**Background**

Experienced first-person-view (FPV) pilots and small filming or inspection crews need to fly far over open country with a camera or instrument on board. Most now build such craft from loose parts. Our firm sells through hobby dealers and its own web shop, and wants a ready-built long-range FPV quadcopter on 10-inch propellers. The owner supplies the battery, goggles and radio.

**Goals**

- Carry a payload of 1.5 kg besides a 0.9 kg battery.
- Give a total thrust of at least four times the laden weight, for seconds at a time.
- Keep control and live analog video over several kilometres in line of sight, on 2.4 GHz and 5.8 GHz, with 3 W of video power.
- Let the pilot set the camera by hand from level to at least 35 degrees up.
- Let the owner replace a propeller, motor or arm with hand tools and a soldering iron.

**Constraints**

- Empty mass, without battery and payload: 1.1 kg at most.
- With propellers and video antenna off, it fits a case compartment of 400 x 400 x 100 mm.
- Dry weather, dust and grass, air up to 40 °C.
- Battery: six cells, 22.2 V (25.2 V full), XT60 plug, held by straps up to 20 mm wide.
- Trade patterns, so that owners can fit other makes: boards on a 30.5 mm square with M3 screws, motors with four M3 screws on a 19 mm circle, video transmitter on a 20 mm square with M2 screws, 14 mm camera, SMA antenna.
- Volume: 3,000 a year.
- A mid-priced product: cost matters, but less than flying well and being repairable.
- The firm has routers, mills, lathes, presses, moulding machines, printers and a board-assembly line, and buys castings, springs, extrusions, finishing and hobby electronics. It neither cuts nor buys structural fibre laminates.

## Design

**What the craft must lift**

At the mass limit the laden craft weighs 1.1 + 0.9 + 1.5 = 3.5 kg, or 34 N. Four times that is 137 N, so each rotor must give 34 N. I size for 38 N at 0.6 N m. Laden hover needs 8.6 N a rotor, and about 0.6 x 8.6/38 = 0.14 N m. The battery's worst load on its deck, with no payload aboard, is 0.9 x 152/1.9 = 72 N; I take 80 N.

**Keeping four 10-inch discs clear of the body**

1. *True X, 430 mm across the motors.* Neighbouring shafts are 215 x √2 = 304 mm apart, which leaves 50 mm between discs. The tips pass about 7 mm outside the decks' rear corners, seen from above. At 410 mm they would sweep over those corners. A wider, shorter layout would take the front discs further out of the camera's picture, but an off-centre battery would then load the front and rear rotors more unequally. I accept some propeller in the picture.

2. *Fixed arms.* Folding arms would pack smaller, but add hinges and play. Fixed, the craft measures 341 x 341 mm over the motors, which the case allows.

3. *Battery above, payload below.* The pack lies on the top deck, between the discs. The payload is strapped under the hub. If it hung only on the pilot's own straps, one that slipped could drop it on someone. So the hub plate runs out fore and aft, with slots for two 20 mm straps. Both come in the box, each rated to hold 1.5 x 152/3.5 = 65 N alone. The plate between a strap's slots then sees 65 x 25/17.7 = 92 MPa, far below yield.

**Arms that stay stiff and can be replaced**

4. *Four separate arms between two plates.* A one-piece cross has fewer parts, but one bent arm would scrap it. Here each arm has two screws. The mitred roots meet at the centre and limit each other's turning.

5. *Aluminium 7075-T6, 14 x 6 mm.* Carbon laminate would be lighter and spring back after a crash, but this firm doesn't work it. At 38 N the arm's weakest section, at the outer screw hole, sees 38 x 169/64.8 = 99 MPa, far below yield. With its root held rigid, the motor rises 38 x 162³/(3 x 71,700 x 252) = 3 mm. A 4 mm arm would save about 70 g over the four, but bend 10 mm.

6. *Two 2 mm decks, 28 mm apart on eight standoffs.* The lower deck is also the upper jaw of the arm clamp and the heat sink for the electronics. Four screws under the battery are countersunk flush.

**Turning 25 V into 38 N without a gearbox**

7. *Outrunner, 31 x 15 mm stator, 700 rpm a volt.* That gives 60/(2π x 700) = 0.0136 N m an ampere, so 0.6 N m takes 44 A, within the stator's 47 A. The lasting rating is 0.25 N m, against 0.14 N m at laden hover. A gearbox would add mass and wear, and the propeller already suits the motor's speed.

8. *Propeller clamped on the bell.* The nut's 1.5 N m gives about 1.5/(0.2 x 0.005) = 1,500 N. At a friction of 0.2 and a mean radius of 6 mm, that holds 1.8 N m against 0.6, before the seat's 28 serrations help. The nut's nylon insert takes some of the 1.5 N m and the nylon hub creeps, so the grip left after hot running has to be tested.

9. *Two 685 bearings.* They are pressed against a land in the base's tube. A wave washer preloads them. A screw and washer under the shaft carry the thrust into the lower bearing.

10. *Open bell.* The brief asks for dry weather only, so air flows between the cap's 14 spokes and over the coils. A closed bell would keep grit out but trap heat.

11. *The front discs turn outward at their front edge,* so they throw grass away from the lens.

**Heat and current in a 48 mm body**

12. *Two boards on the 30.5 mm pattern.* Silicone grommets keep vibration from the gyro. Two gap pads lead the MOSFETs' heat into the lower deck. With 3.2 W a pad, spread over its whole area, each drops 3.2 x 0.0035/(3 x 0.026 x 0.008) = 18 K. Full throttle puts 20 W into a pad, which would drop 112 K if held, so the time limit below must protect the MOSFETs too.

13. *Battery path.* Laden hover takes about 4 x 0.14 N m x 700 rad/s = 390 W, or 18 A before losses. Full throttle takes about 4 x 0.6 x 1,466 = 3,500 W, or 140 A at 25.2 V before losses. That is far above the plug's 60 A, so it is for seconds only. Held longer, it would overheat the plug, which can start a fire. So the flight controller is set to cut the current back to 60 A, after a time that must be found by test before release. This path has no fuse. A tie through the deck keeps a pull on the plug off the solder.

14. *Motor leads on top of the arms.* A glued ASA channel covers them. It is open underneath, with 7.6 mm between its feet for three leads that take 7.0 mm.

**Seeing ahead and sending it back**

15. *Camera between two nylon cheeks on the nose standoffs.* Two M2 screws hold the tilt by friction, and ledges stop it at 0 and 40 degrees.

16. *Video antenna at the tail, 40 degrees above level.* Its head stands behind and above the battery. The control antenna stands upright through a slot in the top deck.

**Making, at 3,000 craft a year**

- Plates and arms: routed from sheet and anodised. Inside corners are rounded for the cutter, and there are no tools to pay for when a hole moves.
- Standoffs, motor bases, shafts, bell caps and flux rings: turned. Bases and caps are then milled, and shafts hardened and ground for the bearings.
- Cheeks, antenna holder and propellers: injection moulded, with draft. Each propeller hand has its own mould.
- Lead covers: extruded ASA, sawn. Gap pads: die-cut.
- Boards: assembled in-house.
- Bought: wound stators, magnets, bearings, camera, transmitter, receiver, antennas, plugs, payload straps and fasteners.

**Assembly and service**

1. Press eight nuts into the lower deck. Screw on the standoffs and the transmitter.
2. Lay the arms root to root, add the hub plate, and drive eight screws from below.
3. Build each motor: bearings and stator on the base; then shaft, cap, ring and magnets as a bell, balanced with putty. Join them with the wave washer and end screw.
4. Screw on the motors, lay their leads, and bond the covers.
5. Solder the leads to the speed controller and set it on its gap pads. Add the flight controller, receiver and plugs.
6. Press on the antenna holder and cheeks, and fit the camera.
7. Solder on the battery leads and tie them down. Fit the top deck, then the antenna. Check each motor's direction, and fit the propellers last.

A propeller needs one nut. A motor needs four screws and three solder joints. The joints lie under the speed controller's edges, so the top deck comes off, the lead tie is cut and the boards are lifted. An arm needs the same joints undone and its two screws out, with the other hub screws eased. Spare arms are sold with their lead cover bonded on, so the owner needs no glue.

**Check against the brief**

The model that follows still lacks the winding, wider arms and legs called for here, and all three hold up its release. So do the tests that set the speed and current limits.

| Target | Verdict |
|---|---|
| Payload 1.5 kg | To be tested; hover needs 0.14 of 0.25 N m lasting |
| Thrust four times laden weight | To be tested on a full pack, where 4 x 38/34.3 = 4.4 is expected; missed at 22.2 V, with about 4.4 x (22.2/25.2)² = 3.4. The motors need a winding with more rpm a volt, worked out with the pack's sag; on a full pack the speed controller is then set to hold each to the speed at which its propeller takes 0.6 N m, to be found by test |
| Several kilometres, 3 W video | Power met; range to be tested |
| Camera tilt 35 degrees | Met: 0 to 40 |
| Repair by the owner | Met for propeller, motor and arm, as a spare arm comes with its lead cover bonded on |
| Empty mass 1.1 kg | To be weighed with payload straps, legs and wider arms; estimate 1,000 g without them |
| Case 400 x 400 x 100 mm | Met as modelled: 341 x 341 x 73 mm; the folded legs must fit in the 27 mm of height left |
| Dry weather, dust, 40 °C | Heat, dust and grass to be tested, the heat with the new winding, which takes more current for the same torque |
| Battery and trade patterns | Met for plug, straps and patterns; the control antenna limits where a long pack can lie |
| 3,000 a year | Processes suit it |
| Mid price | Not costed; parts and labour must be priced before release |

Weak spots, all still open:

- The specified 875 g is an aim that a carbon frame could reach. The aluminium frame misses it by over 100 g, so the specified mass must be corrected once the craft is weighed; the brief allows 1.1 kg.
- The arms stay bent after a hard crash, and must then be replaced before the next flight.
- I estimate that an arm twists at about 160 Hz. That is above laden hover speed, but full throttle passes through it. Sideways, with about 0.15 kg at its end, the arm bends at √(69,400/0.15)/(2π) = 108 Hz, almost the 111 Hz of laden hover. So it must be made wider, and then needs a vibration test.
- The motors are open to grit. If the dust test harms them, the vents need a mesh.
- The control antenna comes up through the top deck 51 mm behind the centre. A pack wider than 30 mm and longer than about 100 mm must sit forward of centre, until the antenna is moved clear of it.
- There are no legs. The craft lands on the screw heads under its hub, or on its payload. Laden, it could tip with its propellers turning, so it needs folding legs that reach below the payload. Their length, hinge and lock have to be worked out from the tallest payload; payload straps, legs and wider arms must share what weighing shows to be left, 100 g by the estimate.

design.py (build123d, millimetres) builds the pieces and their assembly, and ends with product, the parts list, where each made piece names the folder of its shop programs. Its other words: bodies: what moves as one, the first standing still; joins: how the copies of a body hold; joints: a tree, each at 0 in the pose drawn; holds_by: the pair that keeps a setting, or hand, or load; stops: copies that meet at the end of a range; cables: drawn only; order: each copy with the way it comes from, and how far; show: about six seconds of the product at work; in_place: wound, tied or threaded where it sits; carries: the load of its use; yearly: how many are made in a year; spec: the ratings, loads, sizes and flows of such a product; drives: what moves each axis; tools: tool points with their payload; balances: it walks, flies, swims or balances. Part 1 of 2:

FILE: design.py
import functools
import math

from build123d import *


# Body pieces have X toward the nose and Y to the left; arms and motors have X outward.
HEADING = -45  # of the nose; the arms lie along the product's X and Y
ARM_ANGLES = (0, 90, 180, 270)
ROTORS = ("front left", "rear left", "rear right", "front right")
BLADE_ANGLES = (15, 75, 33, 56)
HANDS = (1, -1, 1, -1)  # 1 turns anticlockwise, seen from above

# Screws
M3, M3_PITCH, M3_CORE, M3_CLEAR = 3, 0.5, 2.5, 3.2
M2, M2_PITCH, M2_CLEAR = 2, 0.4, 2.4
M5, M5_PITCH = 5, 0.8
BUTTON_D, BUTTON_H = 5.7, 1.65  # ISO 7380 M3
SUNK_D = 6.72  # ISO 10642 M3
M2_HEAD_D, M2_HEAD_H = 3.8, 2  # ISO 4762 M2
PRESS_NUT_D, PRESS_NUT_H, PRESS_NUT_HOLE, PRESS_NUT_SHANK = 6.3, 1.5, 4.2, 0.9
LEAD_IN = 0.3

# Frame
PLATE_T, ARM_T, DECK_GAP = 2, 6, 28
HUB_Z = BUTTON_H
ARM_Z = HUB_Z + PLATE_T
ARM_TOP = ARM_Z + ARM_T
DECK_Z = ARM_TOP + PLATE_T
TOP_Z = DECK_Z + DECK_GAP
MOTOR_R, ARM_W = 215, 14
ARM_ROOT, ROOT_PLAY, ROOT_CORNER = 2.5, 0.1, 1  # the mitred roots butt together, and key each other
ROOT_HOLE_RS, ROOT_HOLE_D = (13, 29), 7  # lighten the clamped root, where the bending has died away
PAD_W, PAD_NECK, PAD_SIDE, PAD_TIP, PAD_TIP_W, PAD_BLEND = 23, 16, 10, 17, 9, 5
MOTOR_PCD, PAD_BORE = 19, 13  # 19 mm motor foot
RECESS_W, RECESS_R, RECESS_DEPTH = 20.5, 3.5, 2  # under the pad, for the heads of the motor's screws
STACK = 30.5  # 30.5 mm board pattern
STACK_R = STACK / math.sqrt(2)
ARM_BOLT_R, LOBE_R, LOBE_BLEND = 46, 53, 33
STANDOFF_D, STANDOFF_THREAD, STANDOFF_DRILL = 6, 7, 12
REAR_POST, MID_POST, NOSE_POST = (-120.5, 17), (30, 15.5), (106, 13)
END_POSTS = [(x, side * y) for x, y in (NOSE_POST, REAR_POST) for side in (1, -1)]
MID_POSTS = [(fore * MID_POST[0], side * MID_POST[1]) for fore in (1, -1) for side in (1, -1)]
POSTS = END_POSTS + MID_POSTS
DECK_HALF, EAR_R = 24, 4.5
TAIL_X, NOSE_X = REAR_POST[0] - EAR_R, NOSE_POST[0] + EAR_R
# Left half of a deck's outline from tail to nose, as corners (x, y, radius)
DECK_SIDE = [(TAIL_X, REAR_POST[1] - EAR_R, 3.5), (TAIL_X, REAR_POST[1] + EAR_R, 4), (-50, DECK_HALF, 200), (60, DECK_HALF, 200),
             (NOSE_X, NOSE_POST[1] + EAR_R, 4), (NOSE_X, NOSE_POST[1] - EAR_R, 3.5), (100, NOSE_POST[1] - EAR_R, 3)]
TOP_NOTCH = [(-111, 5, 4), (-117, REAR_POST[1] - EAR_R, 4)]
LOWER_NOTCH = [(-107, 3, 4), (-118, REAR_POST[1] - EAR_R, 4)]
SLOT_R, TIE_X, TIE_Y, TIE_SLOT_W = 2.4, -45, 9.5, 6
# Slots on each side (x, y, x, y of the middles of their ends, width), and windows on the centre line (x, length, width)
TOP_SLOTS = [(-113, 15, -64, 16.5, 6.5), (-53, 17, -35, 17, 6.5), (-23, 17, 23, 17, 6.5), (35, 17, 60, 17, 6.5), (68, 15.5, 97, 11, 5.5)]
TOP_WINDOWS = [(-59, 15, 17), (-29, 15, 17), (30, 14, 17), (64, 11, 16)]
LOWER_SLOTS = [(-102, 16.5, -77, 17.2, 5.5), (TIE_X - 4, TIE_Y, TIE_X + 4, TIE_Y, TIE_SLOT_W), (53, 10, 70, 10, 6.5)]
LOWER_WINDOWS = [(78, 7, 16), (87, 7, 16), (95, 5, 12)]
TIE_HOLE_D, TIE_HOLES = 4.2, [(-73, 16.5), (46, 16.5), (77, 16)]
DRAIN_X, DRAIN_D = -73.5, 6
HUB_WINDOW_D, VTX_WINDOW = 18, 14  # lighten the hub, and let air up to the transmitter
# The hub plate runs out fore and aft, with slots for two 20 mm payload straps that pass between the arms
PAYLOAD_X, PAYLOAD_R, PAYLOAD_SLOTS = 57, 4, [(-53, 16, -28, 16, 5.5), (28, 16, 53, 16, 5.5)]
COVER_FROM, COVER_TO, COVER_W, COVER_H, COVER_WALL, COVER_R = 62, 194, 10, 4, 0.8, 2.8
COVER_FOOT = 1.2  # the cover is open underneath, and stands on two feet beside the leads

# Motor, size 3115; heights from the top of the arm
BEARING_D, BEARING_BORE, BEARING_W, INNER_RING_D, OUTER_RING_BORE = 11, 5, 5, 6.9, 7.3  # 685
BALL_PCD, BALL_D, RACE_D = 8, 1.5, 1.6
FOOT_D, FOOT_H, SCALLOP_R, SCALLOP_AT = 26, 4, 5, 13.5
PILOT_D, PILOT_H = PAD_BORE - 0.1, 1.2  # centres the motor on its pad
TUBE_TOP, TUBE_SHOULDER_D, LAND_D, LOWER_BEARING_Z = 24, 15.2, 9.5, 2.5
UPPER_BEARING_Z, BEARING_SEAT = TUBE_TOP - BEARING_W, BEARING_D - 0.015  # N7
STATOR_D, STATOR_H, STATOR_Z, STATOR_BORE, YOKE_D = 31, 15, 8, 14, 17.4
TEETH, TOOTH_W, SHOE_T, SLOT_MOUTH = 12, 2.2, 1, 1.8
COIL_FROM, COIL_TO, COIL_W, END_TURN = 9.4, 14, 4.8, 2.5
BOND = 0.04  # play for retaining compound, on the diameter
TUBE_D = STATOR_BORE - BOND
INDEX_FLAT = 6.6  # from the axis; clocks the stator with its leads toward the hub
BELL_D, RING_BORE, RING_Z, RING_TOP = 37, 34, 4, 25
SKIRT_BORE, SKIRT_Z = 35.4, 7.5  # below the magnets; takes the balancing putty
POLES, AIR_GAP, MAGNET_ARC = 14, 0.3, 21
SPIGOT_D, MAGNET_TOP, CAP_BORE, CAP_CEILING = RING_BORE - BOND, STATOR_Z + STATOR_H, 31.8, 26.5
SPIGOT_Z, NOTCH_ARC = MAGNET_TOP - 3, MAGNET_ARC + 0.4  # the spigot runs on between the magnets, as teeth that space them
RIM_Z, SEAT_D, SEAT_Z = 28, 15, 31
SERRATIONS, SERRATION_DEPTH, SEAT_BORE, SEAT_RELIEF = 28, 0.4, 9, 0.5  # the seat bites into the propeller's hub
SPOKES, SPOKE_W, VENT_R, VENT_FLOOR = 14, 1.6, 1.6, 26
SHAFT_TOP, THREAD_Z, COLLAR_D, PRESS_D = 48, 37, 6.8, BEARING_BORE + 0.025  # the propeller nut also clamps the cap on the collar
JOURNAL_D = BEARING_BORE - 0.006  # ground g5: it slides in the bearings
WAVE_BORE, WAVE_H, WAVE_FREE = 5.2, 1.2, 2.1  # the wave washer under the collar preloads both bearings, and takes up their widths
SHAFT_END, COLLAR_Z = LOWER_BEARING_Z, TUBE_TOP + WAVE_H  # the screw seats its washer on the shaft, and never loads the balls
RELIEF_D, RELIEF_W, END_THREAD, END_DRILL = 3.9, 2, 7, 22  # the journal is hollow
WASHER_D, WASHER_T = 7, 0.5  # ISO 7089 M3

# Propeller; heights from its seat
PROP_D, BLADES, PROP_HUB_D, PROP_HUB_H, PROP_BORE, PROP_DRAFT = 254, 3, 15, 8, 5.1, 1  # bore for a 5 mm motor shaft
POCKETS, POCKET_D, POCKET_PCD, POCKET_DEPTH = 6, 2, 10, 5.5
PROP_PITCH, ROOT_ANGLE, ROOT_R = 5 * 25.4, 26, 10  # 10 x 5, one even pitch
CAMBER, TRAILING_T = 0.04, 0.7
# Blade sections: radius, leading edge, trailing edge, height of the chord's middle, thickness
BLADE = [(4, 5.5, -5.5, 4, 3.8), (11, 7.3, -6.8, 4.5, 3.8), (20, 9.8, -8.3, 5.4, 3.4), (32, 12.5, -9.8, 6.2, 3), (45, 13.7, -10.3, 6.5, 2.8),
         (60, 13.6, -9, 6.4, 2.5), (80, 12, -6.6, 5.9, 2), (100, 9.3, -4.7, 5.3, 1.6), (115, 6.7, -4, 4.7, 1.3), (PROP_D / 2, 4, -3.7, 4.2, 1.1)]
NUT_AF, NUT_H, NUT_THREAD, FLANGE_D, FLANGE_T = 8, 7, 4.7, 11.8, 1  # DIN 6926 M5

# Boards
BOARD_T, BOARD_R, GROMMET_HOLE = 1.6, 4, 4
GROMMET_D, GROMMET_LONG, GROMMET_SHORT = 6, 3, 2  # the long ends meet between the boards
GROMMET_H = GROMMET_LONG + BOARD_T + GROMMET_SHORT
STACK_Z = DECK_Z + PRESS_NUT_H
ESC_Z = STACK_Z + GROMMET_SHORT
UPPER_STACK_Z = STACK_Z + GROMMET_H
FC_Z = UPPER_STACK_Z + GROMMET_LONG
ESC_L, ESC_W, FC_W = 44, 45, 40
TONGUE_X, TONGUE_W = -31, 23
PHASE_PITCH, PHASE_PAD_L, PHASE_PAD_W = 4.7, 4.2, 2.8  # six gilded motor pads along each side
PHASE_XS, PHASE_Y = [(k + 0.5) * PHASE_PITCH for k in range(3)], (ESC_W - PHASE_PAD_W) / 2 - 0.5
FET_PITCH, FET_Y = 3.9, 16.2  # six half bridges between the grommets of each side
GAP_PAD_L, GAP_PAD_W, GAP_PAD_R, GAP_PAD_T, GAP_PAD_NOTCH = 26, 8, 0.5, ESC_Z - DECK_Z, PRESS_NUT_D + 0.2
BATTERY_PAD = (-27, 7.7)
CAP_HOLE_X, CAP_HOLE_D, CAP_PITCH = -28.5, 1, 5
CAP_D, CAP_L, CAP_X, CAP_WIRE = 10, 20, -34, 0.6
SH_DEPTH, SH_H, SH_MOUTH, SH_MOUTH_H, SH_FLOOR, SH_GRIP = 4.25, 2.9, 3, 1.8, 0.6, 2  # JST SH, 1 mm pitch
SH_AXIS, SH_SQUEEZE = SH_FLOOR + SH_MOUTH_H / 2, 0.04
HARNESS_Y, CAMERA_SOCKET_Y, VTX_SOCKET_Y, RX_SOCKET_Y, SOCKET_INSET = 4.5, -6.5, -5, 5, 0.8
HARNESS_WAYS, VTX_WAYS, SIGNAL_WAYS = 8, 6, 4  # the 12 V outlet has a plug of its own size
ESC_MOUTH, FC_MOUTH = ESC_L / 2 - SOCKET_INSET, FC_W / 2 - SOCKET_INSET

# Camera and cheeks
CAMERA_X, CAMERA_Z, CAMERA_TILT, TILT_MAX = 119, 12.5, 25, 40  # height from the deck
CAMERA_W, CAMERA_BACK, CAMERA_FRONT, LENS_D, LENS_TIP, CAMERA_THREAD = 14, 5, 4, 13, 13, 3.5  # 14 mm nano camera
DRAFT, BORE_DRAFT = 1, 0.5  # of the cheeks and the antenna holder
SLEEVE_BORE, SLEEVE_H = STANDOFF_D + 0.05, DECK_GAP - 0.4  # the deck screws clamp the standoffs, never the plastic
RIBS, RIB_R, RIB_BORE, RIB_RAMP = 3, 0.4, STANDOFF_D - 0.1, 1.5  # crush ribs grip the standoff over its whole length
CHEEK_L, CHEEK_NOSE_Y, CHEEK_CHIN, CHEEK_BROW, CHEEK_HEEL, CHEEK_WALL = 20, 10.5, 6, 23, 4, 3
CHEEK_R, HEAD_ROOM, LEDGE, CHEEK_FLARE = 2.5, 4.4, 2, 25
CHEEK_PARTING, CHEEK_PINCH = 8, 0.04  # the cheeks bear on the camera's sides before its screws are tight
CHEEK_CORES = [((7, -1.4), 3.6, 24), ((12, -3), 3.6, 9)]  # place, diameter, height: they hollow the thick part from below
CHEEK_STEP_Z, CHEEK_STEP = 15, 1.5  # above the pivot the inner face steps back, to keep the wall even

# Video link
ANTENNA_X, ANTENNA_Z, ANTENNA_RISE = -143.5, 8.5, 40  # the holder's face; height from the deck
HOLDER_Z, HOLDER_TOP, HOLDER_NOSE_X, HOLDER_NOSE_W, STRUT_Y, STRUT_T, BULKHEAD_T = 2, 17, -148, 13, 20, 3.5, 2.5
JACK_SLOT_X, JACK_SLOT_FLARE = -140.5, 2  # a slot behind the face keeps the jack from turning
JACK_FLANK = 3.2  # the hole has straight flanks, where the halves of the mould pass each other
SMA_D, SMA_PITCH, SMA_HOLE, SMA_AF = 6.35, 0.706, 6.6, 8  # SMA, 1/4-36
SMA_L, SMA_FLANGE, SMA_TAIL, SMA_NUT_H, COUPLING_Z, COUPLING_H = 7.5, 2, 4, 1.8, 2.8, 9
BOOT_D, BOOT_TOP, COAX_D, HEAD_Z = 7, 38, 3.4, 164
RADOME = [(0, 6.5), (9, 10.5), (20, 6)]  # height, radius over the corners
VTX_X, VTX_W, VTX_R, VTX_HOLES, VTX_BASE_T = -90, 26, 2.5, 20, 1.5  # 20 mm board pattern
VTX_TOP = VTX_BASE_T + BOARD_T
SHIELD_L, SHIELD_W, SHIELD_H, BUSH_D, BUSH_RIM_D, BUSH_RIM_T = 14, 23, 0.8, 3.2, 5, 0.3
CONTACT_PITCH, CONTACT_L, CONTACT_W, CONTACT_T = 2.4, 3, 2, 0.2  # solder contacts round the front edge
MMCX_Y, MMCX_D, MMCX_L = -5, 3.6, 4

# Control link
RX_X, RX_Y, RX_L, RX_W, RX_H, TAPE_T = -58, 14.5, 19, 11, 3, 1
WHIP_X, WHIP_Y, WHIP_TOP, WHIP_D, DIPOLE_D, DIPOLE_L = -51, 16.5, 52.5, 1.1, 2.8, 8  # height from the deck

# Battery plug, XT60
PLUG_X, PLUG_Z, PLUG_RISE = -134, 41, 45  # height from the deck
XT_W, XT_T, XT_L, XT_KEY, XT_WALL, XT_PITCH, XT_PIN, XT_DEPTH, SHEATH_L = 15.8, 8.2, 16, 2.6, 0.9, 7.2, 3.5, 8, 8
BATTERY_WIRE, MOTOR_WIRE, SIGNAL_WIRE, PIGTAIL_WIRE = 4, 2.3, 0.8, 1.2
TIE_W, TIE_T, TIE_HEAD, TIED_Y = 2.5, 1, 4.5, 8

UP = (Align.CENTER, Align.CENTER, Align.MIN)
DOWN = (Align.CENTER, Align.CENTER, Align.MAX)


def rounded_outline(corners):
    """A face through corners (x, y, radius)."""
    with BuildSketch(mode=Mode.PRIVATE) as outline:
        with BuildLine():
            Polyline(*[corner[:2] for corner in corners], close=True)
        make_face()
        for x, y, radius in corners:
            if radius:
                fillet(outline.vertices().sort_by_distance((x, y, 0))[0], radius)
    return outline.sketch


def both_sides(left):
    return left + [(x, -y, radius) for x, y, radius in reversed(left)]


def openings(slots, windows):
    """A deck's slots and windows."""
    with BuildSketch(mode=Mode.PRIVATE) as cut:
        for x0, y0, x1, y1, width in slots:
            for side in (1, -1):
                with Locations(((x0 + x1) / 2, side * (y0 + y1) / 2)):
                    RectangleRounded(math.hypot(x1 - x0, y1 - y0), width, SLOT_R, rotation=side * math.degrees(math.atan2(y1 - y0, x1 - x0)))
        for x, length, width in windows:
            with Locations((x, 0)):
                RectangleRounded(length, width, SLOT_R)
    return cut.sketch


def hub_cross():
    """Four lobes over the arm roots, blended into each other."""
    with BuildSketch(mode=Mode.PRIVATE) as cross:
        for angle in (45, -45):
            RectangleRounded(2 * LOBE_R, ARM_W + 1, 4, rotation=angle)
        fillet(cross.vertices().sort_by_distance((0, 0, 0))[:4], LOBE_BLEND)
    return cross.sketch


def armpits(plate):
    """The inside corners where a plate's straight sides meet the lobes."""
    return [edge for edge in plate.edges().filter_by(Axis.Z) if abs(abs(edge.center().Y) - DECK_HALF) < 0.01 and 30 < abs(edge.center().X) < 40]


def turned(points):
    """The half section of a round piece, through points (radius, height)."""
    with BuildSketch(Plane.XZ, mode=Mode.PRIVATE) as section:
        with BuildLine():
            Polyline(*points, close=True)
        make_face()
    return section.sketch


def drill_point(diameter):
    return diameter / 2 / math.tan(math.radians(59))


def lean(height, draft=DRAFT):
    """How far a drafted wall falls back over a height."""
    return height * math.tan(math.radians(draft))


# ---------------------------------------------------------------- frame

def make_top_plate():
    with BuildPart() as plate:
        extrude(rounded_outline(both_sides(TOP_NOTCH + DECK_SIDE)), PLATE_T, dir=(0, 0, 1))
        extrude(openings(TOP_SLOTS, TOP_WINDOWS), PLATE_T, mode=Mode.SUBTRACT)
        with Locations(*END_POSTS):
            Hole(M3_CLEAR / 2)
        with Locations((0, 0, PLATE_T)), Locations(*MID_POSTS):  # flush, under the battery
            CounterSinkHole(M3_CLEAR / 2, SUNK_D / 2, counter_sink_angle=90)
    return plate.part


def make_lower_plate():
    with BuildPart() as plate:
        extrude(rounded_outline(both_sides(LOWER_NOTCH + DECK_SIDE)), PLATE_T, dir=(0, 0, 1))
        extrude(hub_cross(), PLATE_T)
        fillet(armpits(plate), 3)
        extrude(openings(LOWER_SLOTS, LOWER_WINDOWS), PLATE_T, mode=Mode.SUBTRACT)
        with Locations(*POSTS):
            Hole(M3_CLEAR / 2)
        for radius in (STACK_R, ARM_BOLT_R):
            with PolarLocations(radius, 4, 45):
                Hole(PRESS_NUT_HOLE / 2)  # a clinch nut needs a sharp edge
        Hole(HUB_WINDOW_D / 2)
        extrude(openings([], [(VTX_X, VTX_WINDOW, VTX_WINDOW)]), PLATE_T, mode=Mode.SUBTRACT)
        with Locations(*[(x, side * y) for x, y in TIE_HOLES for side in (1, -1)]):
            Hole(TIE_HOLE_D / 2)
        with Locations((DRAIN_X, 0)):
            Hole(DRAIN_D / 2)
        with Locations((VTX_X, 0)), GridLocations(VTX_HOLES, VTX_HOLES, 2, 2):
            Hole(M2_CLEAR / 2)
    return plate.part


def make_hub_plate():
    with BuildPart() as plate:
        extrude(rounded_outline(both_sides([(-PAYLOAD_X, DECK_HALF, PAYLOAD_R), (PAYLOAD_X, DECK_HALF, PAYLOAD_R)])), PLATE_T, dir=(0, 0, 1))
        extrude(hub_cross(), PLATE_T)
        fillet(armpits(plate), 3)
        extrude(openings(PAYLOAD_SLOTS, []), PLATE_T, mode=Mode.SUBTRACT)
        Hole(HUB_WINDOW_D / 2)
        for radius in (STACK_R, ARM_BOLT_R):
            with PolarLocations(radius, 4, 45):
                Hole(M3_CLEAR / 2)
    return plate.part


def pad_recess():
    return Pos(MOTOR_R, 0) * rounded_outline(both_sides([(-RECESS_W / 2, RECESS_W / 2, RECESS_R), (RECESS_W / 2, RECESS_W / 2, RECESS_R)]))


def make_arm():
    side = [(ARM_ROOT + ROOT_PLAY, ARM_ROOT, ROOT_CORNER), (ARM_W / 2 + ROOT_PLAY, ARM_W / 2, ROOT_CORNER), (MOTOR_R - PAD_NECK, ARM_W / 2, PAD_BLEND),
            (MOTOR_R - PAD_SIDE - 1, PAD_W / 2, PAD_BLEND), (MOTOR_R + PAD_SIDE, PAD_W / 2, PAD_BLEND), (MOTOR_R + PAD_TIP, PAD_TIP_W / 2, PAD_BLEND)]
    with BuildPart() as arm:
        extrude(rounded_outline(both_sides(side)), ARM_T, dir=(0, 0, 1))
        with Locations((STACK_R, 0), (ARM_BOLT_R, 0)):
            Hole(M3_CLEAR / 2)
        with Locations(*[(radius, 0) for radius in ROOT_HOLE_RS]):
            Hole(ROOT_HOLE_D / 2)
        with Locations((MOTOR_R, 0)):
            Hole(PAD_BORE / 2)
            with PolarLocations(MOTOR_PCD / 2, 4, 45):
                Hole(M3_CLEAR / 2)
        extrude(pad_recess(), RECESS_DEPTH, dir=(0, 0, 1), mode=Mode.SUBTRACT)
    return arm.part


def cover_outline(inset):
    y, radius = COVER_W / 2 - inset, COVER_R - inset
    return rounded_outline([(-y, inset, 0.3), (y, inset, 0.3), (y, COVER_H - inset, radius), (-y, COVER_H - inset, radius)])


def cover_section():
    with BuildSketch(mode=Mode.PRIVATE) as section:
        add(cover_outline(0))
        add(cover_outline(COVER_WALL), mode=Mode.SUBTRACT)
        Rectangle(COVER_W - 2 * COVER_FOOT, COVER_H, mode=Mode.SUBTRACT)
    return section.sketch


def make_lead_cover():
    """A channel that is laid over a motor's leads, and stays on its arm."""
    with BuildPart() as cover:
        with BuildSketch(Plane.YZ):
            add(cover_section())
        extrude(amount=COVER_TO - COVER_FROM)
    return cover.part


def tapped_hole(thread, drill):
    """Half section of a blind M3 hole, from its mouth upward."""
    return [(0, drill + drill_point(M3_CORE)), (M3_CORE / 2, drill), (M3_CORE / 2, thread), (M3 / 2, thread), (M3 / 2, 0)]


def make_standoff():
    r = STANDOFF_D / 2
    end = tapped_hole(STANDOFF_THREAD, STANDOFF_DRILL) + [(r - LEAD_IN, 0), (r, LEAD_IN)]
    with BuildPart() as standoff:
        revolve(turned(end + [(x, DECK_GAP - z) for x, z in reversed(end)]), Axis.Z)
    return standoff.part


def sleeve_room():
    """The bore of a sleeve: two core pins that meet at its waist, and crush ribs with a ramp at each end."""
    waist = SLEEVE_BORE / 2
    mouth = waist + lean(SLEEVE_H / 2, BORE_DRAFT)
    ramp = [(0, 0), (mouth + LEAD_IN, 0), (mouth - 0.1, LEAD_IN), (RIB_BORE / 2 - 0.1, RIB_RAMP)]
    with BuildPart(mode=Mode.PRIVATE) as room:
        revolve(turned([(0, 0), (mouth, 0), (waist, SLEEVE_H / 2), (mouth, SLEEVE_H), (0, SLEEVE_H)]), Axis.Z)
        with PolarLocations(RIB_BORE / 2 + RIB_R, RIBS):
            Cylinder(RIB_R, SLEEVE_H, align=UP, mode=Mode.SUBTRACT)
        revolve(turned(ramp + [(r, SLEEVE_H - z) for r, z in reversed(ramp)]), Axis.Z)
    return room.part


def drafted(plan, parting):
    """A plan that runs the height of a sleeve, drafted both ways from the parting."""
    with BuildPart(mode=Mode.PRIVATE) as prism:
        with BuildSketch(Plane.XY.offset(parting)) as widest:
            add(plan)
        extrude(widest.sketch, SLEEVE_H - parting, taper=DRAFT)
        extrude(widest.sketch, -parting, taper=DRAFT)
    return prism.part


def cheek_pivot(side):
    """The seat of the camera screw's head, with Z outward."""
    return Plane(origin=(CAMERA_X - NOSE_POST[0], side * (CAMERA_W / 2 + CHEEK_WALL - NOSE_POST[1]), CAMERA_Z), z_dir=(0, side, 0))


def cheek(side):
    """A sleeve over the nose standoff, and a wall beside the camera. The ledge behind the camera ends its tilt."""
    inner, outer = CAMERA_W / 2 - CHEEK_PINCH - NOSE_POST[1], CHEEK_NOSE_Y - NOSE_POST[1]
    flank = math.atan2(outer, CHEEK_L) + math.acos(EAR_R / math.hypot(CHEEK_L, outer))
    flare, nose = math.radians(CHEEK_FLARE), CHEEK_L + CHEEK_R
    heel, shoulder = (-EAR_R * math.sin(flare), -EAR_R * math.cos(flare)), (EAR_R * math.cos(flank), EAR_R * math.sin(flank))
    with BuildSketch(mode=Mode.PRIVATE) as plan:
        with BuildLine():
            Polyline(heel, (heel[0] + (heel[1] - inner) / math.tan(flare), inner), (nose, inner), (nose, outer - CHEEK_R / math.tan(flank)), shoulder)
            ThreePointArc(shoulder, (-EAR_R, 0), heel)
        make_face()
    profile = [(-EAR_R - 1, 0, 0), (CHEEK_HEEL, 0, 0), (CHEEK_L, CHEEK_CHIN, CHEEK_R), (CHEEK_L - lean(CHEEK_BROW - CHEEK_CHIN), CHEEK_BROW, CHEEK_R),
               (CHEEK_L / 2, SLEEVE_H, 15), (-EAR_R - 1, SLEEVE_H, 0)]
    back, tilt = CAMERA_X - CAMERA_BACK - NOSE_POST[0], math.radians(TILT_MAX)
    knee = CAMERA_Z - CAMERA_BACK * math.tan(tilt / 2)
    ledge_plan = [(0, inner + LEDGE, 0), (EAR_R, inner - LEDGE, 0), (back, inner - LEDGE, 0), (back, inner + LEDGE, 0)]
    ledge_side = [(0, 0, 0), (back + knee * math.tan(tilt), 0, 0), (0, knee + back / math.tan(tilt), 0)]
    step = [(inner - LEDGE, CHEEK_STEP_Z, 0), (inner, CHEEK_STEP_Z, 0), (inner + CHEEK_STEP, CHEEK_STEP_Z + CHEEK_STEP, 1),
            (inner + CHEEK_STEP + lean(SLEEVE_H - CHEEK_STEP_Z), SLEEVE_H + CHEEK_STEP, 0), (inner - LEDGE, SLEEVE_H + CHEEK_STEP, 0)]
    with BuildPart() as part:
        add(drafted(rounded_outline(ledge_plan), CHEEK_PARTING))
        extrude(Plane.XZ * rounded_outline(ledge_side), CHEEK_L, both=True, mode=Mode.INTERSECT)
        add(drafted(plan.sketch, CHEEK_PARTING))
        extrude(Plane.XZ * rounded_outline(profile), CHEEK_L, both=True, mode=Mode.INTERSECT)
        extrude(Plane.YZ * rounded_outline(step), nose, both=True, mode=Mode.SUBTRACT)
        add(sleeve_room(), mode=Mode.SUBTRACT)
        for place, diameter, height in CHEEK_CORES:
            with Locations(place):
                Cone(diameter / 2, diameter / 2 - lean(height), height, align=UP, mode=Mode.SUBTRACT)
        with Locations(cheek_pivot(1)):
            Cone(HEAD_ROOM / 2, HEAD_ROOM / 2 + lean(2 * EAR_R), 2 * EAR_R, align=UP, mode=Mode.SUBTRACT)
            Hole(M2_CLEAR / 2, 2 * EAR_R)
        if side < 0:
            mirror(about=Plane.XZ, mode=Mode.REPLACE)
    return part.part


def make_left_cheek():
    return cheek(1)


def make_right_cheek():
    return cheek(-1)


def antenna_plane(x):
    """The holder's face, with Z along the antenna."""
    rise = math.radians(ANTENNA_RISE)
    return Plane(origin=(x, 0, ANTENNA_Z), x_dir=(0, 1, 0), z_dir=(-math.cos(rise), 0, math.sin(rise)))


def jack_hole():
    """Through the holder's wall, from its face."""
    with BuildPart(mode=Mode.PRIVATE) as hole:
        with BuildSketch():
            Circle(SMA_HOLE / 2)
            Rectangle(SMA_HOLE, JACK_FLANK)
        extrude(amount=-BULKHEAD_T)
    return hole.part


def make_antenna_holder():
    """Two sleeves, a strut from each, and the sloping wall that carries the jack; it is open underneath."""
    y, nose, slot, height = REAR_POST[1], HOLDER_NOSE_X - REAR_POST[0], JACK_SLOT_X - REAR_POST[0], HOLDER_TOP - HOLDER_Z
    face, root = antenna_plane(ANTENNA_X - REAR_POST[0]), -EAR_R / 2
    spread = (STRUT_Y - HOLDER_NOSE_W / 2) / (root - nose)

    def inside(x):
        return x, HOLDER_NOSE_W / 2 + spread * (x - nose) - STRUT_T * math.hypot(1, spread), 0

    outside = [(nose, HOLDER_NOSE_W / 2, 0), (root, STRUT_Y, 0)]
    hollow = [(nose, SMA_AF / 2, 0), (slot, SMA_AF / 2, 0), inside(slot + JACK_SLOT_FLARE), inside(0)]
    with BuildPart(mode=Mode.PRIVATE) as room:
        with BuildSketch(Plane.XY.offset(HOLDER_TOP)):
            add(rounded_outline(both_sides(hollow)))
        extrude(amount=-height, taper=-DRAFT)
        split(bisect_by=face.offset(-BULKHEAD_T), keep=Keep.BOTTOM)
    with BuildSketch(mode=Mode.PRIVATE) as ear:
        Circle(EAR_R)
    sleeve, bore = drafted(ear.sketch, HOLDER_TOP), sleeve_room()
    with BuildPart() as holder:
        with BuildSketch(Plane.XY.offset(HOLDER_TOP)):
            add(rounded_outline(both_sides(outside)))
        extrude(amount=-height, taper=DRAFT)
        split(bisect_by=face, keep=Keep.BOTTOM)
        add(room.part, mode=Mode.SUBTRACT)
        with Locations((0, y), (0, -y)):
            add(sleeve)
            add(bore, mode=Mode.SUBTRACT)
        with Locations(face):
            add(jack_hole(), mode=Mode.SUBTRACT)
    return holder.part


# ---------------------------------------------------------------- motor

def make_motor_base():
    seat, land, tube, pilot, c = BEARING_SEAT / 2, LAND_D / 2, TUBE_D / 2, PILOT_D / 2, LEAD_IN
    floor = LOWER_BEARING_Z + BEARING_W
    with BuildPart() as base:
        revolve(turned([(seat + c, -PILOT_H), (pilot - c, -PILOT_H), (pilot, c - PILOT_H), (pilot, 0),
                        (FOOT_D / 2, 0), (FOOT_D / 2, FOOT_H), (TUBE_SHOULDER_D / 2, FOOT_H), (TUBE_SHOULDER_D / 2, STATOR_Z), (tube, STATOR_Z),
                        (tube, TUBE_TOP - c), (tube - c, TUBE_TOP), (seat + c, TUBE_TOP), (seat, TUBE_TOP - c), (seat, UPPER_BEARING_Z), (land, UPPER_BEARING_Z),
                        (land, floor), (seat, floor), (seat, c - PILOT_H)]), Axis.Z)
        with Locations((BOND / 2 - INDEX_FLAT, 0, STATOR_Z)):
            Box(TUBE_D, TUBE_D, TUBE_TOP, align=(Align.MAX, Align.CENTER, Align.MIN), mode=Mode.SUBTRACT)
        with PolarLocations(SCALLOP_AT, 4):  # ways for air and the leads
            Cylinder(SCALLOP_R, FOOT_H, align=UP, mode=Mode.SUBTRACT)
        with PolarLocations(MOTOR_PCD / 2, 4, 45):
            Cylinder(M3 / 2, FOOT_H, align=UP, mode=Mode.SUBTRACT)
    return base.part


def make_stator_core():
    with BuildPart() as core:
        with BuildSketch(Plane.XY.offset(STATOR_Z)):
            Circle(STATOR_D / 2)
            Circle(STATOR_D / 2 - SHOE_T, mode=Mode.SUBTRACT)
            with PolarLocations(STATOR_D / 2, TEETH, 180 / TEETH):
                Rectangle(4 * SHOE_T, SLOT_MOUTH, mode=Mode.SUBTRACT)
            with PolarLocations(0, TEETH):
                Rectangle((STATOR_D - SHOE_T) / 2, TOOTH_W, align=(Align.MIN, Align.CENTER))
            Circle(YOKE_D / 2)
            Circle(STATOR_BORE / 2, mode=Mode.SUBTRACT)
        extrude(amount=STATOR_H)
        chamfer(core.edges().filter_by(GeomType.CIRCLE).sort_by(SortBy.RADIUS)[:2], LEAD_IN)
        with Locations((-INDEX_FLAT, 0, STATOR_Z + LEAD_IN)):
            Box(1, STATOR_BORE / 2, STATOR_H - 2 * LEAD_IN, align=(Align.MAX, Align.CENTER, Align.MIN))
    return core.part


def make_winding():
    """Twelve coils, and the ring of their links under the core."""
    with BuildPart() as winding:
        with BuildSketch(Plane.YZ.offset(COIL_FROM), mode=Mode.PRIVATE) as turn:
            with Locations((0, STATOR_Z + STATOR_H / 2)):
                RectangleRounded(COIL_W, STATOR_H + 2 * END_TURN, 2)
                Rectangle(TOOTH_W, STATOR_H, mode=Mode.SUBTRACT)
        coil = extrude(turn.sketch, COIL_TO - COIL_FROM, mode=Mode.PRIVATE)
        with PolarLocations(0, TEETH):
            add(coil)
        low = STATOR_Z - END_TURN + 0.4
        revolve(turned([(COIL_FROM - 0.6, low), (COIL_FROM + 1, low), (COIL_FROM + 1, low + 1.2), (COIL_FROM - 0.6, low + 1.2)]), Axis.Z)
    return winding.part


def make_inner_ring():
    with BuildPart() as ring:
        Cylinder(INNER_RING_D / 2, BEARING_W, align=UP)
        Hole(BEARING_BORE / 2)
        chamfer(ring.edges().filter_by(GeomType.CIRCLE).sort_by(SortBy.RADIUS)[:2], 0.2)
        with Locations((0, 0, BEARING_W / 2)):
            Torus(BALL_PCD / 2, RACE_D / 2, mode=Mode.SUBTRACT)
    return ring.part


def make_outer_ring():
    with BuildPart() as ring:
        Cylinder(BEARING_D / 2, BEARING_W, align=UP)
        chamfer(ring.edges().filter_by(GeomType.CIRCLE), LEAD_IN)
        Hole(OUTER_RING_BORE / 2)
        with Locations((0, 0, BEARING_W / 2)):
            Torus(BALL_PCD / 2, BALL_D / 2)
    return ring.part


def make_motor_shaft():
    r, c, z = JOURNAL_D / 2, LEAD_IN, SHAFT_END
    end = [(x, z + h) for x, h in tapped_hole(END_THREAD, END_DRILL)]
    with BuildPart() as shaft:
        revolve(turned(end + [(r - c, z), (r, z + c), (r, COLLAR_Z), (COLLAR_D / 2, COLLAR_Z), (COLLAR_D / 2, CAP_CEILING), (PRESS_D / 2, CAP_CEILING),
                              (PRESS_D / 2, SEAT_Z), (M5 / 2, SEAT_Z + c), (M5 / 2, THREAD_Z - RELIEF_W), (RELIEF_D / 2, THREAD_Z - RELIEF_W), (RELIEF_D / 2, THREAD_Z),
                              (M5 / 2, THREAD_Z), (M5 / 2, SHAFT_TOP - 2 * c), (M5 / 2 - 2 * c, SHAFT_TOP), (0, SHAFT_TOP)]), Axis.Z)
    return shaft.part


def make_flux_ring():
    r, bore, c = BELL_D / 2, RING_BORE / 2, LEAD_IN
    with BuildPart() as ring:
        revolve(turned([(SKIRT_BORE / 2, RING_Z), (r, RING_Z), (r, RING_TOP), (bore + c, RING_TOP), (bore, RING_TOP - c),
                        (bore, SKIRT_Z + (SKIRT_BORE - RING_BORE) / 2), (SKIRT_BORE / 2, SKIRT_Z)]), Axis.Z)
    return ring.part


def make_magnet():
    inner, outer = STATOR_D / 2 + AIR_GAP, (RING_BORE - BOND) / 2
    with BuildPart() as magnet:
        revolve(turned([(inner, STATOR_Z), (outer, STATOR_Z), (outer, MAGNET_TOP), (inner, MAGNET_TOP)]), Axis.Z, MAGNET_ARC)
    return magnet.part


def vent_outline():
    """The gap between two spokes; it runs out over the rim."""
    half, far = math.pi / SPOKES, BELL_D / 2 + 4
    apex = SPOKE_W / 2 / math.sin(half)
    return rounded_outline([(apex, 0, VENT_R), (far, -(far - apex) * math.tan(half), 0), (far, (far - apex) * math.tan(half), 0)])


def make_bell_cap():
    r, bore, c = BELL_D / 2, BEARING_BORE / 2, LEAD_IN
    with BuildPart() as cap:
        revolve(turned([(bore, CAP_CEILING + c), (bore + c, CAP_CEILING), (CAP_BORE / 2, CAP_CEILING), (CAP_BORE / 2, SPIGOT_Z), (SPIGOT_D / 2 - c, SPIGOT_Z), (SPIGOT_D / 2, SPIGOT_Z + c),
                        (SPIGOT_D / 2, RING_TOP), (r, RING_TOP), (r, RIM_Z), (SEAT_D / 2, SEAT_Z), (bore, SEAT_Z)]), Axis.Z)
        vent = extrude(Pos(0, 0, VENT_FLOOR) * vent_outline(), SEAT_Z - VENT_FLOOR, dir=(0, 0, 1), mode=Mode.PRIVATE)
        with PolarLocations(0, SPOKES):
            add(vent, mode=Mode.SUBTRACT)
        notch = revolve(turned([(STATOR_D / 2, SPIGOT_Z), (r, SPIGOT_Z), (r, MAGNET_TOP), (STATOR_D / 2, MAGNET_TOP)]), Axis.Z, NOTCH_ARC, mode=Mode.PRIVATE)
        with PolarLocations(0, POLES, -NOTCH_ARC / 2):
            add(notch, mode=Mode.SUBTRACT)
        with Locations((0, 0, SEAT_Z)):
            Cylinder(SEAT_BORE / 2, SEAT_RELIEF, align=DOWN, mode=Mode.SUBTRACT)
        with BuildSketch(Plane.YZ.offset(SEAT_BORE / 2 - c), mode=Mode.PRIVATE) as vee:
            with Locations((0, SEAT_Z)):
                RegularPolygon(SERRATION_DEPTH, 4)
        groove = extrude(vee.sketch, SEAT_D / 2, mode=Mode.PRIVATE)
        with PolarLocations(0, SERRATIONS):
            add(groove, mode=Mode.SUBTRACT)
    return cap.part


# ---------------------------------------------------------------- propeller

def camber_point(row, x):
    """The point of a section's mean line at x, from 0 at the leading edge to 1 at the trailing edge."""
    radius, lead, trail, height, _ = row
    slope = min(PROP_PITCH / (2 * math.pi * radius), math.tan(math.radians(ROOT_ANGLE)) * min(1, radius / ROOT_R))
    return Vector(radius, lead + (trail - lead) * x, height + (lead - trail) * (slope * (0.5 - x) + 4 * CAMBER * x * (1 - x)))


def aerofoil(row):
    points = []
    for k in range(-8, 9):
        x = (k / 8) ** 2
        half = (2.6 * (row[4] - 0.58 * TRAILING_T) * (1 - x) + TRAILING_T) * (k / 8) / 2
        points.append(camber_point(row, x) + Vector(0, 0, half))
    return Wire([Edge.make_spline(points, parameters=list(range(17))), Edge.make_line(points[-1], points[0])])


@functools.cache
def blade():
    return Solid.make_loft([aerofoil(row) for row in BLADE])


def propeller(hand):
    with BuildPart() as prop:
        Cone(PROP_HUB_D / 2, PROP_HUB_D / 2 - lean(PROP_HUB_H, PROP_DRAFT), PROP_HUB_H, align=UP)
        with PolarLocations(0, BLADES):
            add(blade())
        with PolarLocations(POCKET_PCD / 2, POCKETS):
            Cone(POCKET_D / 2, POCKET_D / 2 - lean(POCKET_DEPTH, PROP_DRAFT), POCKET_DEPTH, align=UP, mode=Mode.SUBTRACT)
        Cylinder(PROP_BORE / 2, PROP_HUB_H, align=UP, mode=Mode.SUBTRACT)
        if hand < 0:
            mirror(about=Plane.XZ, mode=Mode.REPLACE)
    return prop.part


def make_anticlockwise_propeller():
    return propeller(1)


def make_clockwise_propeller():
    return propeller(-1)


# ---------------------------------------------------------------- boards and electrics

def make_speed_controller():
    x, y = ESC_L / 2, ESC_W / 2
    with BuildPart() as board:
        extrude(rounded_outline(both_sides([(TONGUE_X, TONGUE_W / 2, 1.5), (-x, TONGUE_W / 2, 1), (-x, y, BOARD_R), (x, y, BOARD_R)])), BOARD_T, dir=(0, 0, 1))
        with GridLocations(STACK, STACK, 2, 2):
            Hole(GROMMET_HOLE / 2)
        with Locations((CAP_HOLE_X, 0)), GridLocations(0, CAP_PITCH, 1, 2):
            Hole(CAP_HOLE_D / 2)
    return board.part


def make_flight_controller():
    with BuildPart() as board:
        with BuildSketch():
            RectangleRounded(FC_W, FC_W, BOARD_R)
        extrude(amount=BOARD_T)
        with GridLocations(STACK, STACK, 2, 2):
            Hole(GROMMET_HOLE / 2)
    return board.part


def make_gap_pad():
    """Carries the heat of a row of half bridges down into the deck. The MOSFETs sink into it, and its notches lie round two press nuts."""
    with BuildPart() as pad:
        with BuildSketch():
            RectangleRounded(GAP_PAD_L, GAP_PAD_W, GAP_PAD_R)
            with GridLocations(STACK, 0, 2, 1):
                Circle(GAP_PAD_NOTCH / 2, mode=Mode.SUBTRACT)
        extrude(amount=GAP_PAD_T)
    return pad.part


def make_grommet():
    r, neck, top = GROMMET_D / 2, GROMMET_HOLE / 2, GROMMET_LONG + BOARD_T
    with BuildPart() as grommet:
        revolve(turned([(M3 / 2, 0), (r, 0), (r, GROMMET_LONG), (neck, GROMMET_LONG), (neck, top), (r, top), (r, GROMMET_H), (M3 / 2, GROMMET_H)]), Axis.Z)
    return grommet.part


def make_capacitor():
    """It lies on the deck, with its leads bent down into the board."""
    reach, foot = CAP_HOLE_X - CAP_X, ESC_Z - DECK_Z - 0.5
    height = ESC_Z + BOARD_T - DECK_Z + CAP_WIRE
    with BuildPart() as capacitor:
        with BuildSketch(Plane.YZ):
            with Locations((0, CAP_D / 2)):
                Circle(CAP_D / 2)
        extrude(amount=-CAP_L)
        fillet(capacitor.edges().filter_by(GeomType.CIRCLE), 0.8)
        for y in (CAP_PITCH / 2, -CAP_PITCH / 2):
            with BuildLine() as lead:
                FilletPolyline((-1, y, height), (reach, y, height), (reach, y, foot), radius=0.6)
            with BuildSketch(Plane(origin=(-1, y, height), z_dir=(1, 0, 0))):
                Circle(CAP_WIRE / 2)
            sweep(path=lead.line)
    return capacitor.part


def plug_nose(ways, squeeze=0):
    """The part of a 1 mm plug that enters its socket, with its key; the mouth is at X = 0."""
    with BuildPart(mode=Mode.PRIVATE) as nose:
        with BuildSketch(Plane.YZ):
            with Locations((0, SH_AXIS)):
                Rectangle(ways + 0.4, SH_MOUTH_H)
            with Locations((0, SH_AXIS + 0.3)):
                Rectangle(ways + 1 + squeeze, 0.6)
        extrude(amount=-SH_MOUTH)
    return nose.part


def socket(ways):
    with BuildPart() as part:
        Box(SH_DEPTH, ways + 2, SH_H, align=(Align.MAX, Align.CENTER, Align.MIN))
        add(plug_nose(ways), mode=Mode.SUBTRACT)
    return part.part


def plug(ways):
    with BuildPart() as part:
        with Locations((0, 0, SH_AXIS)):
            Box(SH_GRIP, ways + 1.6, SH_MOUTH_H + 0.6, align=(Align.MIN, Align.CENTER, Align.CENTER))
        add(plug_nose(ways, SH_SQUEEZE))
    return part.part


def make_camera():
    """About its pivot; it looks along X."""
    with BuildPart() as camera:
        with BuildSketch(Plane.YZ.offset(-CAMERA_BACK)):
            RectangleRounded(CAMERA_W, CAMERA_W, 1)
        extrude(amount=CAMERA_BACK + CAMERA_FRONT)
        with Locations(Plane.YZ.offset(CAMERA_FRONT)):
            Cylinder(6, 3, align=UP)  # M12 lens mount
        with Locations(Plane.YZ.offset(LENS_TIP)):
            Cylinder(LENS_D / 2, LENS_TIP - CAMERA_FRONT - 3, align=DOWN)
        chamfer(camera.edges().sort_by(Axis.X)[-1], 0.5)
        with Locations(Plane.YZ.offset(LENS_TIP)):
            Cylinder(LENS_D / 2 - 2, 1, align=DOWN, mode=Mode.SUBTRACT)
        for side in (1, -1):
            with Locations(Plane(origin=(0, side * CAMERA_W / 2, 0), z_dir=(0, side, 0))):
                Hole(M2 / 2, CAMERA_THREAD)
        with Locations(CAMERA_SOCKET):
            add(plug_nose(SIGNAL_WAYS), mode=Mode.SUBTRACT)
    return camera.part


def make_lens():
    r = LENS_D / 2 - 2
    with BuildPart() as lens:
        with BuildSketch():
            with BuildLine():
                Polyline((LENS_TIP + 0.5, 0), (LENS_TIP - 1, 0), (LENS_TIP - 1, r), (LENS_TIP - 0.5, r))
                TangentArc((LENS_TIP + 0.5, 0), (LENS_TIP - 0.5, r), tangent=(0, 1))
            make_face()
        revolve(axis=Axis.X)
    return lens.part


def transmitter_layer(z, thickness):
    with BuildPart() as layer:
        with BuildSketch(Plane.XY.offset(z)):
            RectangleRounded(VTX_W, VTX_W, VTX_R)
            with GridLocations(VTX_HOLES, VTX_HOLES, 2, 2):
                Circle(BUSH_D / 2, mode=Mode.SUBTRACT)
        extrude(amount=thickness)
    return layer.part


def make_video_transmitter():
    return transmitter_layer(VTX_BASE_T, BOARD_T)


def make_transmitter_base():
    """Spreads the amplifier's heat into the deck."""
    return transmitter_layer(0, VTX_BASE_T)


def make_transmitter_shield():
    with BuildPart() as shield:
        with BuildSketch(Plane.XY.offset(VTX_TOP)):
            RectangleRounded(SHIELD_L, SHIELD_W, 1)
        extrude(amount=SHIELD_H)
    return shield.part


def make_transmitter_bush():
    """Threaded; it holds the board on its base, and earths it."""
    with BuildPart() as bush:
        Cylinder(BUSH_D / 2, VTX_TOP, align=UP)
        with Locations((0, 0, VTX_TOP)):
            Cylinder(BUSH_RIM_D / 2, BUSH_RIM_T, align=UP)
        Hole(M2 / 2)
    return bush.part


def make_transmitter_contact():
    """About the board's upper front edge, which it wraps."""
    with BuildPart() as contact:
        with Locations((CONTACT_T, 0, CONTACT_T)):
            Box(CONTACT_L, CONTACT_W, BOARD_T - CONTACT_T, align=(Align.MAX, Align.CENTER, Align.MAX))
        Box(CONTACT_L, CONTACT_W, BOARD_T, align=(Align.MAX, Align.CENTER, Align.MAX), mode=Mode.SUBTRACT)
    return contact.part


def make_coaxial_socket():
    """MMCX; its mouth is at Z = 0."""
    with BuildPart() as mmcx:
        Box(MMCX_D, MMCX_D, MMCX_L, align=DOWN)
        Hole(MMCX_D / 2 - 0.6, 2)
    return mmcx.part


def make_pigtail_plug():
    with BuildPart() as mmcx:
        Cylinder(MMCX_D / 2, MMCX_L, align=UP)
        Cylinder(MMCX_D / 2 - 0.6, 2, align=DOWN)
    return mmcx.part


def make_antenna_jack():
    """From the holder's face; its hexagon lies behind the wall."""
    with BuildPart() as jack:
        with BuildSketch(Plane.XY.offset(-BULKHEAD_T)):
            RegularPolygon(SMA_AF / 2, 6, major_radius=False, rotation=30)
        extrude(amount=-SMA_FLANGE)
        with Locations((0, 0, -BULKHEAD_T)):
            Cylinder(SMA_D / 2, BULKHEAD_T + SMA_L, align=UP)
            Cylinder(1.5, SMA_FLANGE + SMA_TAIL, align=DOWN)
    return jack.part


def make_jack_nut():
    with BuildPart() as nut:
        with BuildSketch():
            RegularPolygon(SMA_AF / 2, 6, major_radius=False)
        extrude(amount=SMA_NUT_H)
        Hole(SMA_D / 2)
    return nut.part


def make_antenna_coupling():
    with BuildPart() as coupling:
        with BuildSketch(Plane.XY.offset(COUPLING_Z)):
            RegularPolygon(SMA_AF / 2, 6, major_radius=False)
        extrude(amount=COUPLING_H - 2)
        with Locations((0, 0, COUPLING_Z)):
            Cylinder(BOOT_D / 2, COUPLING_H, align=UP)
            Cylinder(SMA_D / 2, SMA_L - COUPLING_Z, align=UP, mode=Mode.SUBTRACT)
    return coupling.part


def make_video_antenna():
    foot = COUPLING_Z + COUPLING_H
    with BuildPart() as antenna:
        revolve(turned([(0, foot), (BOOT_D / 2, foot), (BOOT_D / 2, foot + 6), (COAX_D / 2, BOOT_TOP), (COAX_D / 2, HEAD_Z), (0, HEAD_Z)]), Axis.Z)
        for height, radius in RADOME:
            with BuildSketch(Plane.XY.offset(HEAD_Z + height)):
                RegularPolygon(radius, 6)
        loft(ruled=True)
    return antenna.part


def make_receiver():
    """A sleeved board with its upright dipole; it stands on its tape."""
    top = WHIP_TOP - TAPE_T
    with BuildPart() as receiver:
        Box(RX_L, RX_W, RX_H, align=UP)
        fillet(receiver.edges().filter_by(Axis.X), 0.8)
        with Locations((WHIP_X - RX_X, WHIP_Y - RX_Y, RX_H)):
            Cylinder(1.3, 1.5, align=UP)
            Cylinder(WHIP_D / 2, top - RX_H, align=UP)
        with Locations((WHIP_X - RX_X, WHIP_Y - RX_Y, top)):
            Cylinder(DIPOLE_D / 2, DIPOLE_L, align=DOWN)
    return receiver.part


def make_receiver_tape():
    with BuildPart() as tape:
        Box(RX_L - 2, RX_W - 2, TAPE_T, align=UP)
    return tape.part


def plug_outline(inset):
    """An XT60 seen along its pins; the cut corners key it."""
    w, t, key = XT_W / 2 - inset, XT_T / 2 - inset, XT_KEY - inset / 2
    return rounded_outline(both_sides([(-w, t, 0.4), (w - key, t, 0.4), (w, t - key, 0.4)]))


def make_battery_plug():
    with BuildPart() as xt:
        extrude(Pos(0, 0, SHEATH_L) * plug_outline(0), XT_L, dir=(0, 0, 1))
        extrude(Pos(0, 0, SHEATH_L + XT_L) * plug_outline(XT_WALL), XT_DEPTH, dir=(0, 0, -1), mode=Mode.SUBTRACT)
        with Locations((0, 0, SHEATH_L + XT_L - XT_DEPTH)), GridLocations(XT_PITCH, 0, 2, 1):
            Cylinder(XT_PIN / 2, XT_DEPTH - 1, align=UP)
        with Locations((0, 0, SHEATH_L)), GridLocations(XT_PITCH, 0, 2, 1):  # solder cups
            Cylinder(BATTERY_WIRE / 2, 3, align=DOWN)
    return xt.part


def make_plug_sheath():
    with BuildPart() as sheath:
        loft([plug_outline(0.6).face(), (Pos(0, 0, SHEATH_L) * plug_outline(0)).face()])
        with GridLocations(XT_PITCH, 0, 2, 1):
            Cylinder(BATTERY_WIRE / 2 + 0.1, SHEATH_L, align=UP, mode=Mode.SUBTRACT)
    return sheath.part


def make_lead_tie():
    """Round the battery leads and the capacitor, and through the deck: a pull on the plug doesn't reach the solder."""
    foot, r = TIE_Y - TIE_SLOT_W / 2, BATTERY_WIRE / 2
    rise = CAP_D - r + PLATE_T
    slant = math.atan2(TIED_Y - foot, rise) + math.asin(r / math.hypot(TIED_Y - foot, rise))
    corner = foot + (CAP_D + PLATE_T) * math.tan(slant)
    bundle = Plane.YZ * rounded_outline([(-foot, -PLATE_T, 0), (foot, -PLATE_T, 0), (corner, CAP_D, r), (-corner, CAP_D, r)])
    with BuildPart() as tie:
        extrude(offset(bundle, TIE_T, mode=Mode.PRIVATE), TIE_W / 2, both=True)
        with Locations((0, TIED_Y + r, CAP_D / 2)):
            Box(TIE_HEAD, TIE_HEAD - TIE_T, TIE_HEAD, align=(Align.CENTER, Align.MIN, Align.CENTER))
        extrude(bundle, TIE_HEAD, both=True, mode=Mode.SUBTRACT)
    return tie.part

# ---------------------------------------------------------------- fasteners

def button_screw(length):
    with BuildPart() as screw:
        with BuildSketch(Plane.XZ):
            with BuildLine():
                Polyline((1.15, BUTTON_H), (0, BUTTON_H), (0, -length), (M3 / 2 - 0.35, -length), (M3 / 2, 0.35 - length), (M3 / 2, 0), (BUTTON_D / 2, 0), (BUTTON_D / 2, 0.25))
                RadiusArc((BUTTON_D / 2, 0.25), (1.15, BUTTON_H), -3.2)
            make_face()
        revolve(axis=Axis.Z)
        with BuildSketch(Plane.XY.offset(BUTTON_H)):
            RegularPolygon(0.99, 6, major_radius=False)
        extrude(amount=-1.04, mode=Mode.SUBTRACT)
    return screw.part


def sunk_screw(length):
    with BuildPart() as screw:
        revolve(turned([(0, 0), (SUNK_D / 2, 0), (M3 / 2, (M3 - SUNK_D) / 2), (M3 / 2, LEAD_IN - length), (M3 / 2 - LEAD_IN, -length), (0, -length)]), Axis.Z)
        with BuildSketch():
            RegularPolygon(0.99, 6, major_radius=False)
        extrude(amount=-1.1, mode=Mode.SUBTRACT)
    return screw.part


def cap_screw(length):
    with BuildPart() as screw:
        Cylinder(M2_HEAD_D / 2, M2_HEAD_H, align=UP)
        Cylinder(M2 / 2, length, align=DOWN)
        chamfer([screw.edges().sort_by(Axis.Z)[k] for k in (0, -1)], 0.2)
        with BuildSketch(Plane.XY.offset(M2_HEAD_H)):
            RegularPolygon(0.75, 6, major_radius=False)
        extrude(amount=-1.1, mode=Mode.SUBTRACT)
    return screw.part


def make_press_nut():
    with BuildPart() as nut:
        Cylinder(PRESS_NUT_D / 2, PRESS_NUT_H, align=UP)
        Cylinder(PRESS_NUT_HOLE / 2, PRESS_NUT_SHANK, align=DOWN)
        Hole(M3 / 2)
    return nut.part


def make_stack_nut():
    with BuildPart() as nut:
        with BuildSketch():
            RegularPolygon(5.5 / 2, 6, major_radius=False)
        extrude(amount=2.4)
        Cylinder(2.6, 4, align=UP)
        fillet(nut.edges().sort_by(Axis.Z)[-1], 0.4)
        Hole(M3 / 2)
    return nut.part


def make_propeller_nut():
    with BuildPart() as nut:
        with BuildSketch():
            RegularPolygon(NUT_AF / 2, 6, major_radius=False)
        extrude(amount=NUT_THREAD)
        Cylinder(FLANGE_D / 2, FLANGE_T, align=UP)
        Cylinder(NUT_AF / 2 - 0.25, NUT_H, align=UP)
        fillet(nut.edges().sort_by(Axis.Z)[-1], 0.8)
        Hole(M5 / 2)
    return nut.part


def make_shaft_washer():
    with BuildPart() as washer:
        Cylinder(WASHER_D / 2, WASHER_T, align=UP)
        Hole(M3_CLEAR / 2)
    return washer.part


def make_wave_washer():
    with BuildPart() as washer:
        Cylinder(COLLAR_D / 2, WAVE_H, align=UP)
        Hole(WAVE_BORE / 2)
    return washer.part


# ---------------------------------------------------------------- places

BODY = Rot(0, 0, HEADING)
DECK = BODY * Pos(0, 0, DECK_Z)
FLIP = Rot(180, 0, 0)
ARMS = [Rot(0, 0, angle) for angle in ARM_ANGLES]
MOTORS = [arm * Pos(MOTOR_R, 0, ARM_TOP) for arm in ARMS]
BELLS = [arm * Pos(MOTOR_R, 0, ARM_TOP) * Rot(0, 0, blade_angle - angle) for arm, angle, blade_angle in zip(ARMS, ARM_ANGLES, BLADE_ANGLES)]
ESC_TOP, FC_TOP = BODY * Pos(0, 0, ESC_Z + BOARD_T), BODY * Pos(0, 0, FC_Z + BOARD_T)
CAMERA = DECK * Pos(CAMERA_X, 0, CAMERA_Z) * Rot(0, -CAMERA_TILT, 0)
PIVOTS = [CAMERA * Rot(-90 * side, 0, 0) * Pos(0, 0, CAMERA_W / 2 + CHEEK_WALL) for side in (1, -1)]
CAMERA_SOCKET = Pos(-CAMERA_BACK, 0, -SH_AXIS) * Rot(0, 0, 180)
VTX = DECK * Pos(VTX_X, 0, 0)
VTX_SCREWS = [VTX * hole for hole in GridLocations(VTX_HOLES, VTX_HOLES, 2, 2).locations]
VTX_CONTACTS = [VTX * Pos(VTX_W / 2, (k - (VTX_WAYS - 1) / 2) * CONTACT_PITCH, VTX_TOP) for k in range(VTX_WAYS)]
MMCX = VTX * Pos(-VTX_W / 2, MMCX_Y, VTX_TOP + MMCX_D / 2) * Rot(0, -90, 0)
ANTENNA = DECK * antenna_plane(ANTENNA_X).location
PLUG = DECK * Pos(PLUG_X, 0, PLUG_Z) * Rot(0, PLUG_RISE - 90, 0) * Rot(0, 0, 90)
MAGNETS = [at * Rot(0, 0, 360 * k / POLES - MAGNET_ARC / 2) for at in BELLS for k in range(POLES)]
HARNESS_SOCKETS = [ESC_TOP * Pos(ESC_MOUTH, 0), FC_TOP * Pos(FC_MOUTH, HARNESS_Y)]
SIGNAL_SOCKETS = [FC_TOP * Pos(FC_MOUTH, CAMERA_SOCKET_Y), FC_TOP * Pos(-FC_MOUTH, RX_SOCKET_Y) * Rot(0, 0, 180)]  # camera, receiver
SIGNAL_PLUGS = SIGNAL_SOCKETS + [CAMERA * CAMERA_SOCKET]
VTX_PLUG = FC_TOP * Pos(-FC_MOUTH, VTX_SOCKET_Y) * Rot(0, 0, 180)

if __name__ == "__main__":
    arm, cover, standoff, press_nut = make_arm(), make_lead_cover(), make_standoff(), make_press_nut()
    base, core, winding, inner_ring, outer_ring = make_motor_base(), make_stator_core(), make_winding(), make_inner_ring(), make_outer_ring()
    shaft, bell_cap, flux_ring, magnet, washer = make_motor_shaft(), make_bell_cap(), make_flux_ring(), make_magnet(), make_shaft_washer()
    ccw, cw, prop_nut, grommet, stack_nut = make_anticlockwise_propeller(), make_clockwise_propeller(), make_propeller_nut(), make_grommet(), make_stack_nut()
    wave_washer, gap_pad, bush, contact = make_wave_washer(), make_gap_pad(), make_transmitter_bush(), make_transmitter_contact()
    m3x6, m3x8, m3x12, m3x30, sunk_m3x8, m2x6 = *map(button_screw, (6, 8, 12, 30)), sunk_screw(8), cap_screw(6)
    socket8, socket6, socket4 = map(socket, (HARNESS_WAYS, VTX_WAYS, SIGNAL_WAYS))
    plug8, plug6, plug4 = map(plug, (HARNESS_WAYS, VTX_WAYS, SIGNAL_WAYS))
    assembly = Compound(children=[
        BODY * Pos(0, 0, ARM_TOP) * make_lower_plate(),  # Lower plate-1
        BODY * Pos(0, 0, TOP_Z) * make_top_plate(),  # Top plate-1
        BODY * Pos(0, 0, HUB_Z) * make_hub_plate(),  # Hub plate-1
        *[at * Pos(0, 0, ARM_Z) * arm for at in ARMS],  # Arm
        *[at * Pos(COVER_FROM, 0, ARM_TOP) * cover for at in ARMS],  # Lead cover
        *[DECK * Pos(x, y) * standoff for x, y in POSTS],  # Standoff
        *[BODY * Pos(x, y, z) * turn * m3x8 for z, turn, posts in ((ARM_TOP, FLIP, POSTS), (TOP_Z + PLATE_T, Rot(0, 0, 0), END_POSTS)) for x, y in posts],  # Deck screw
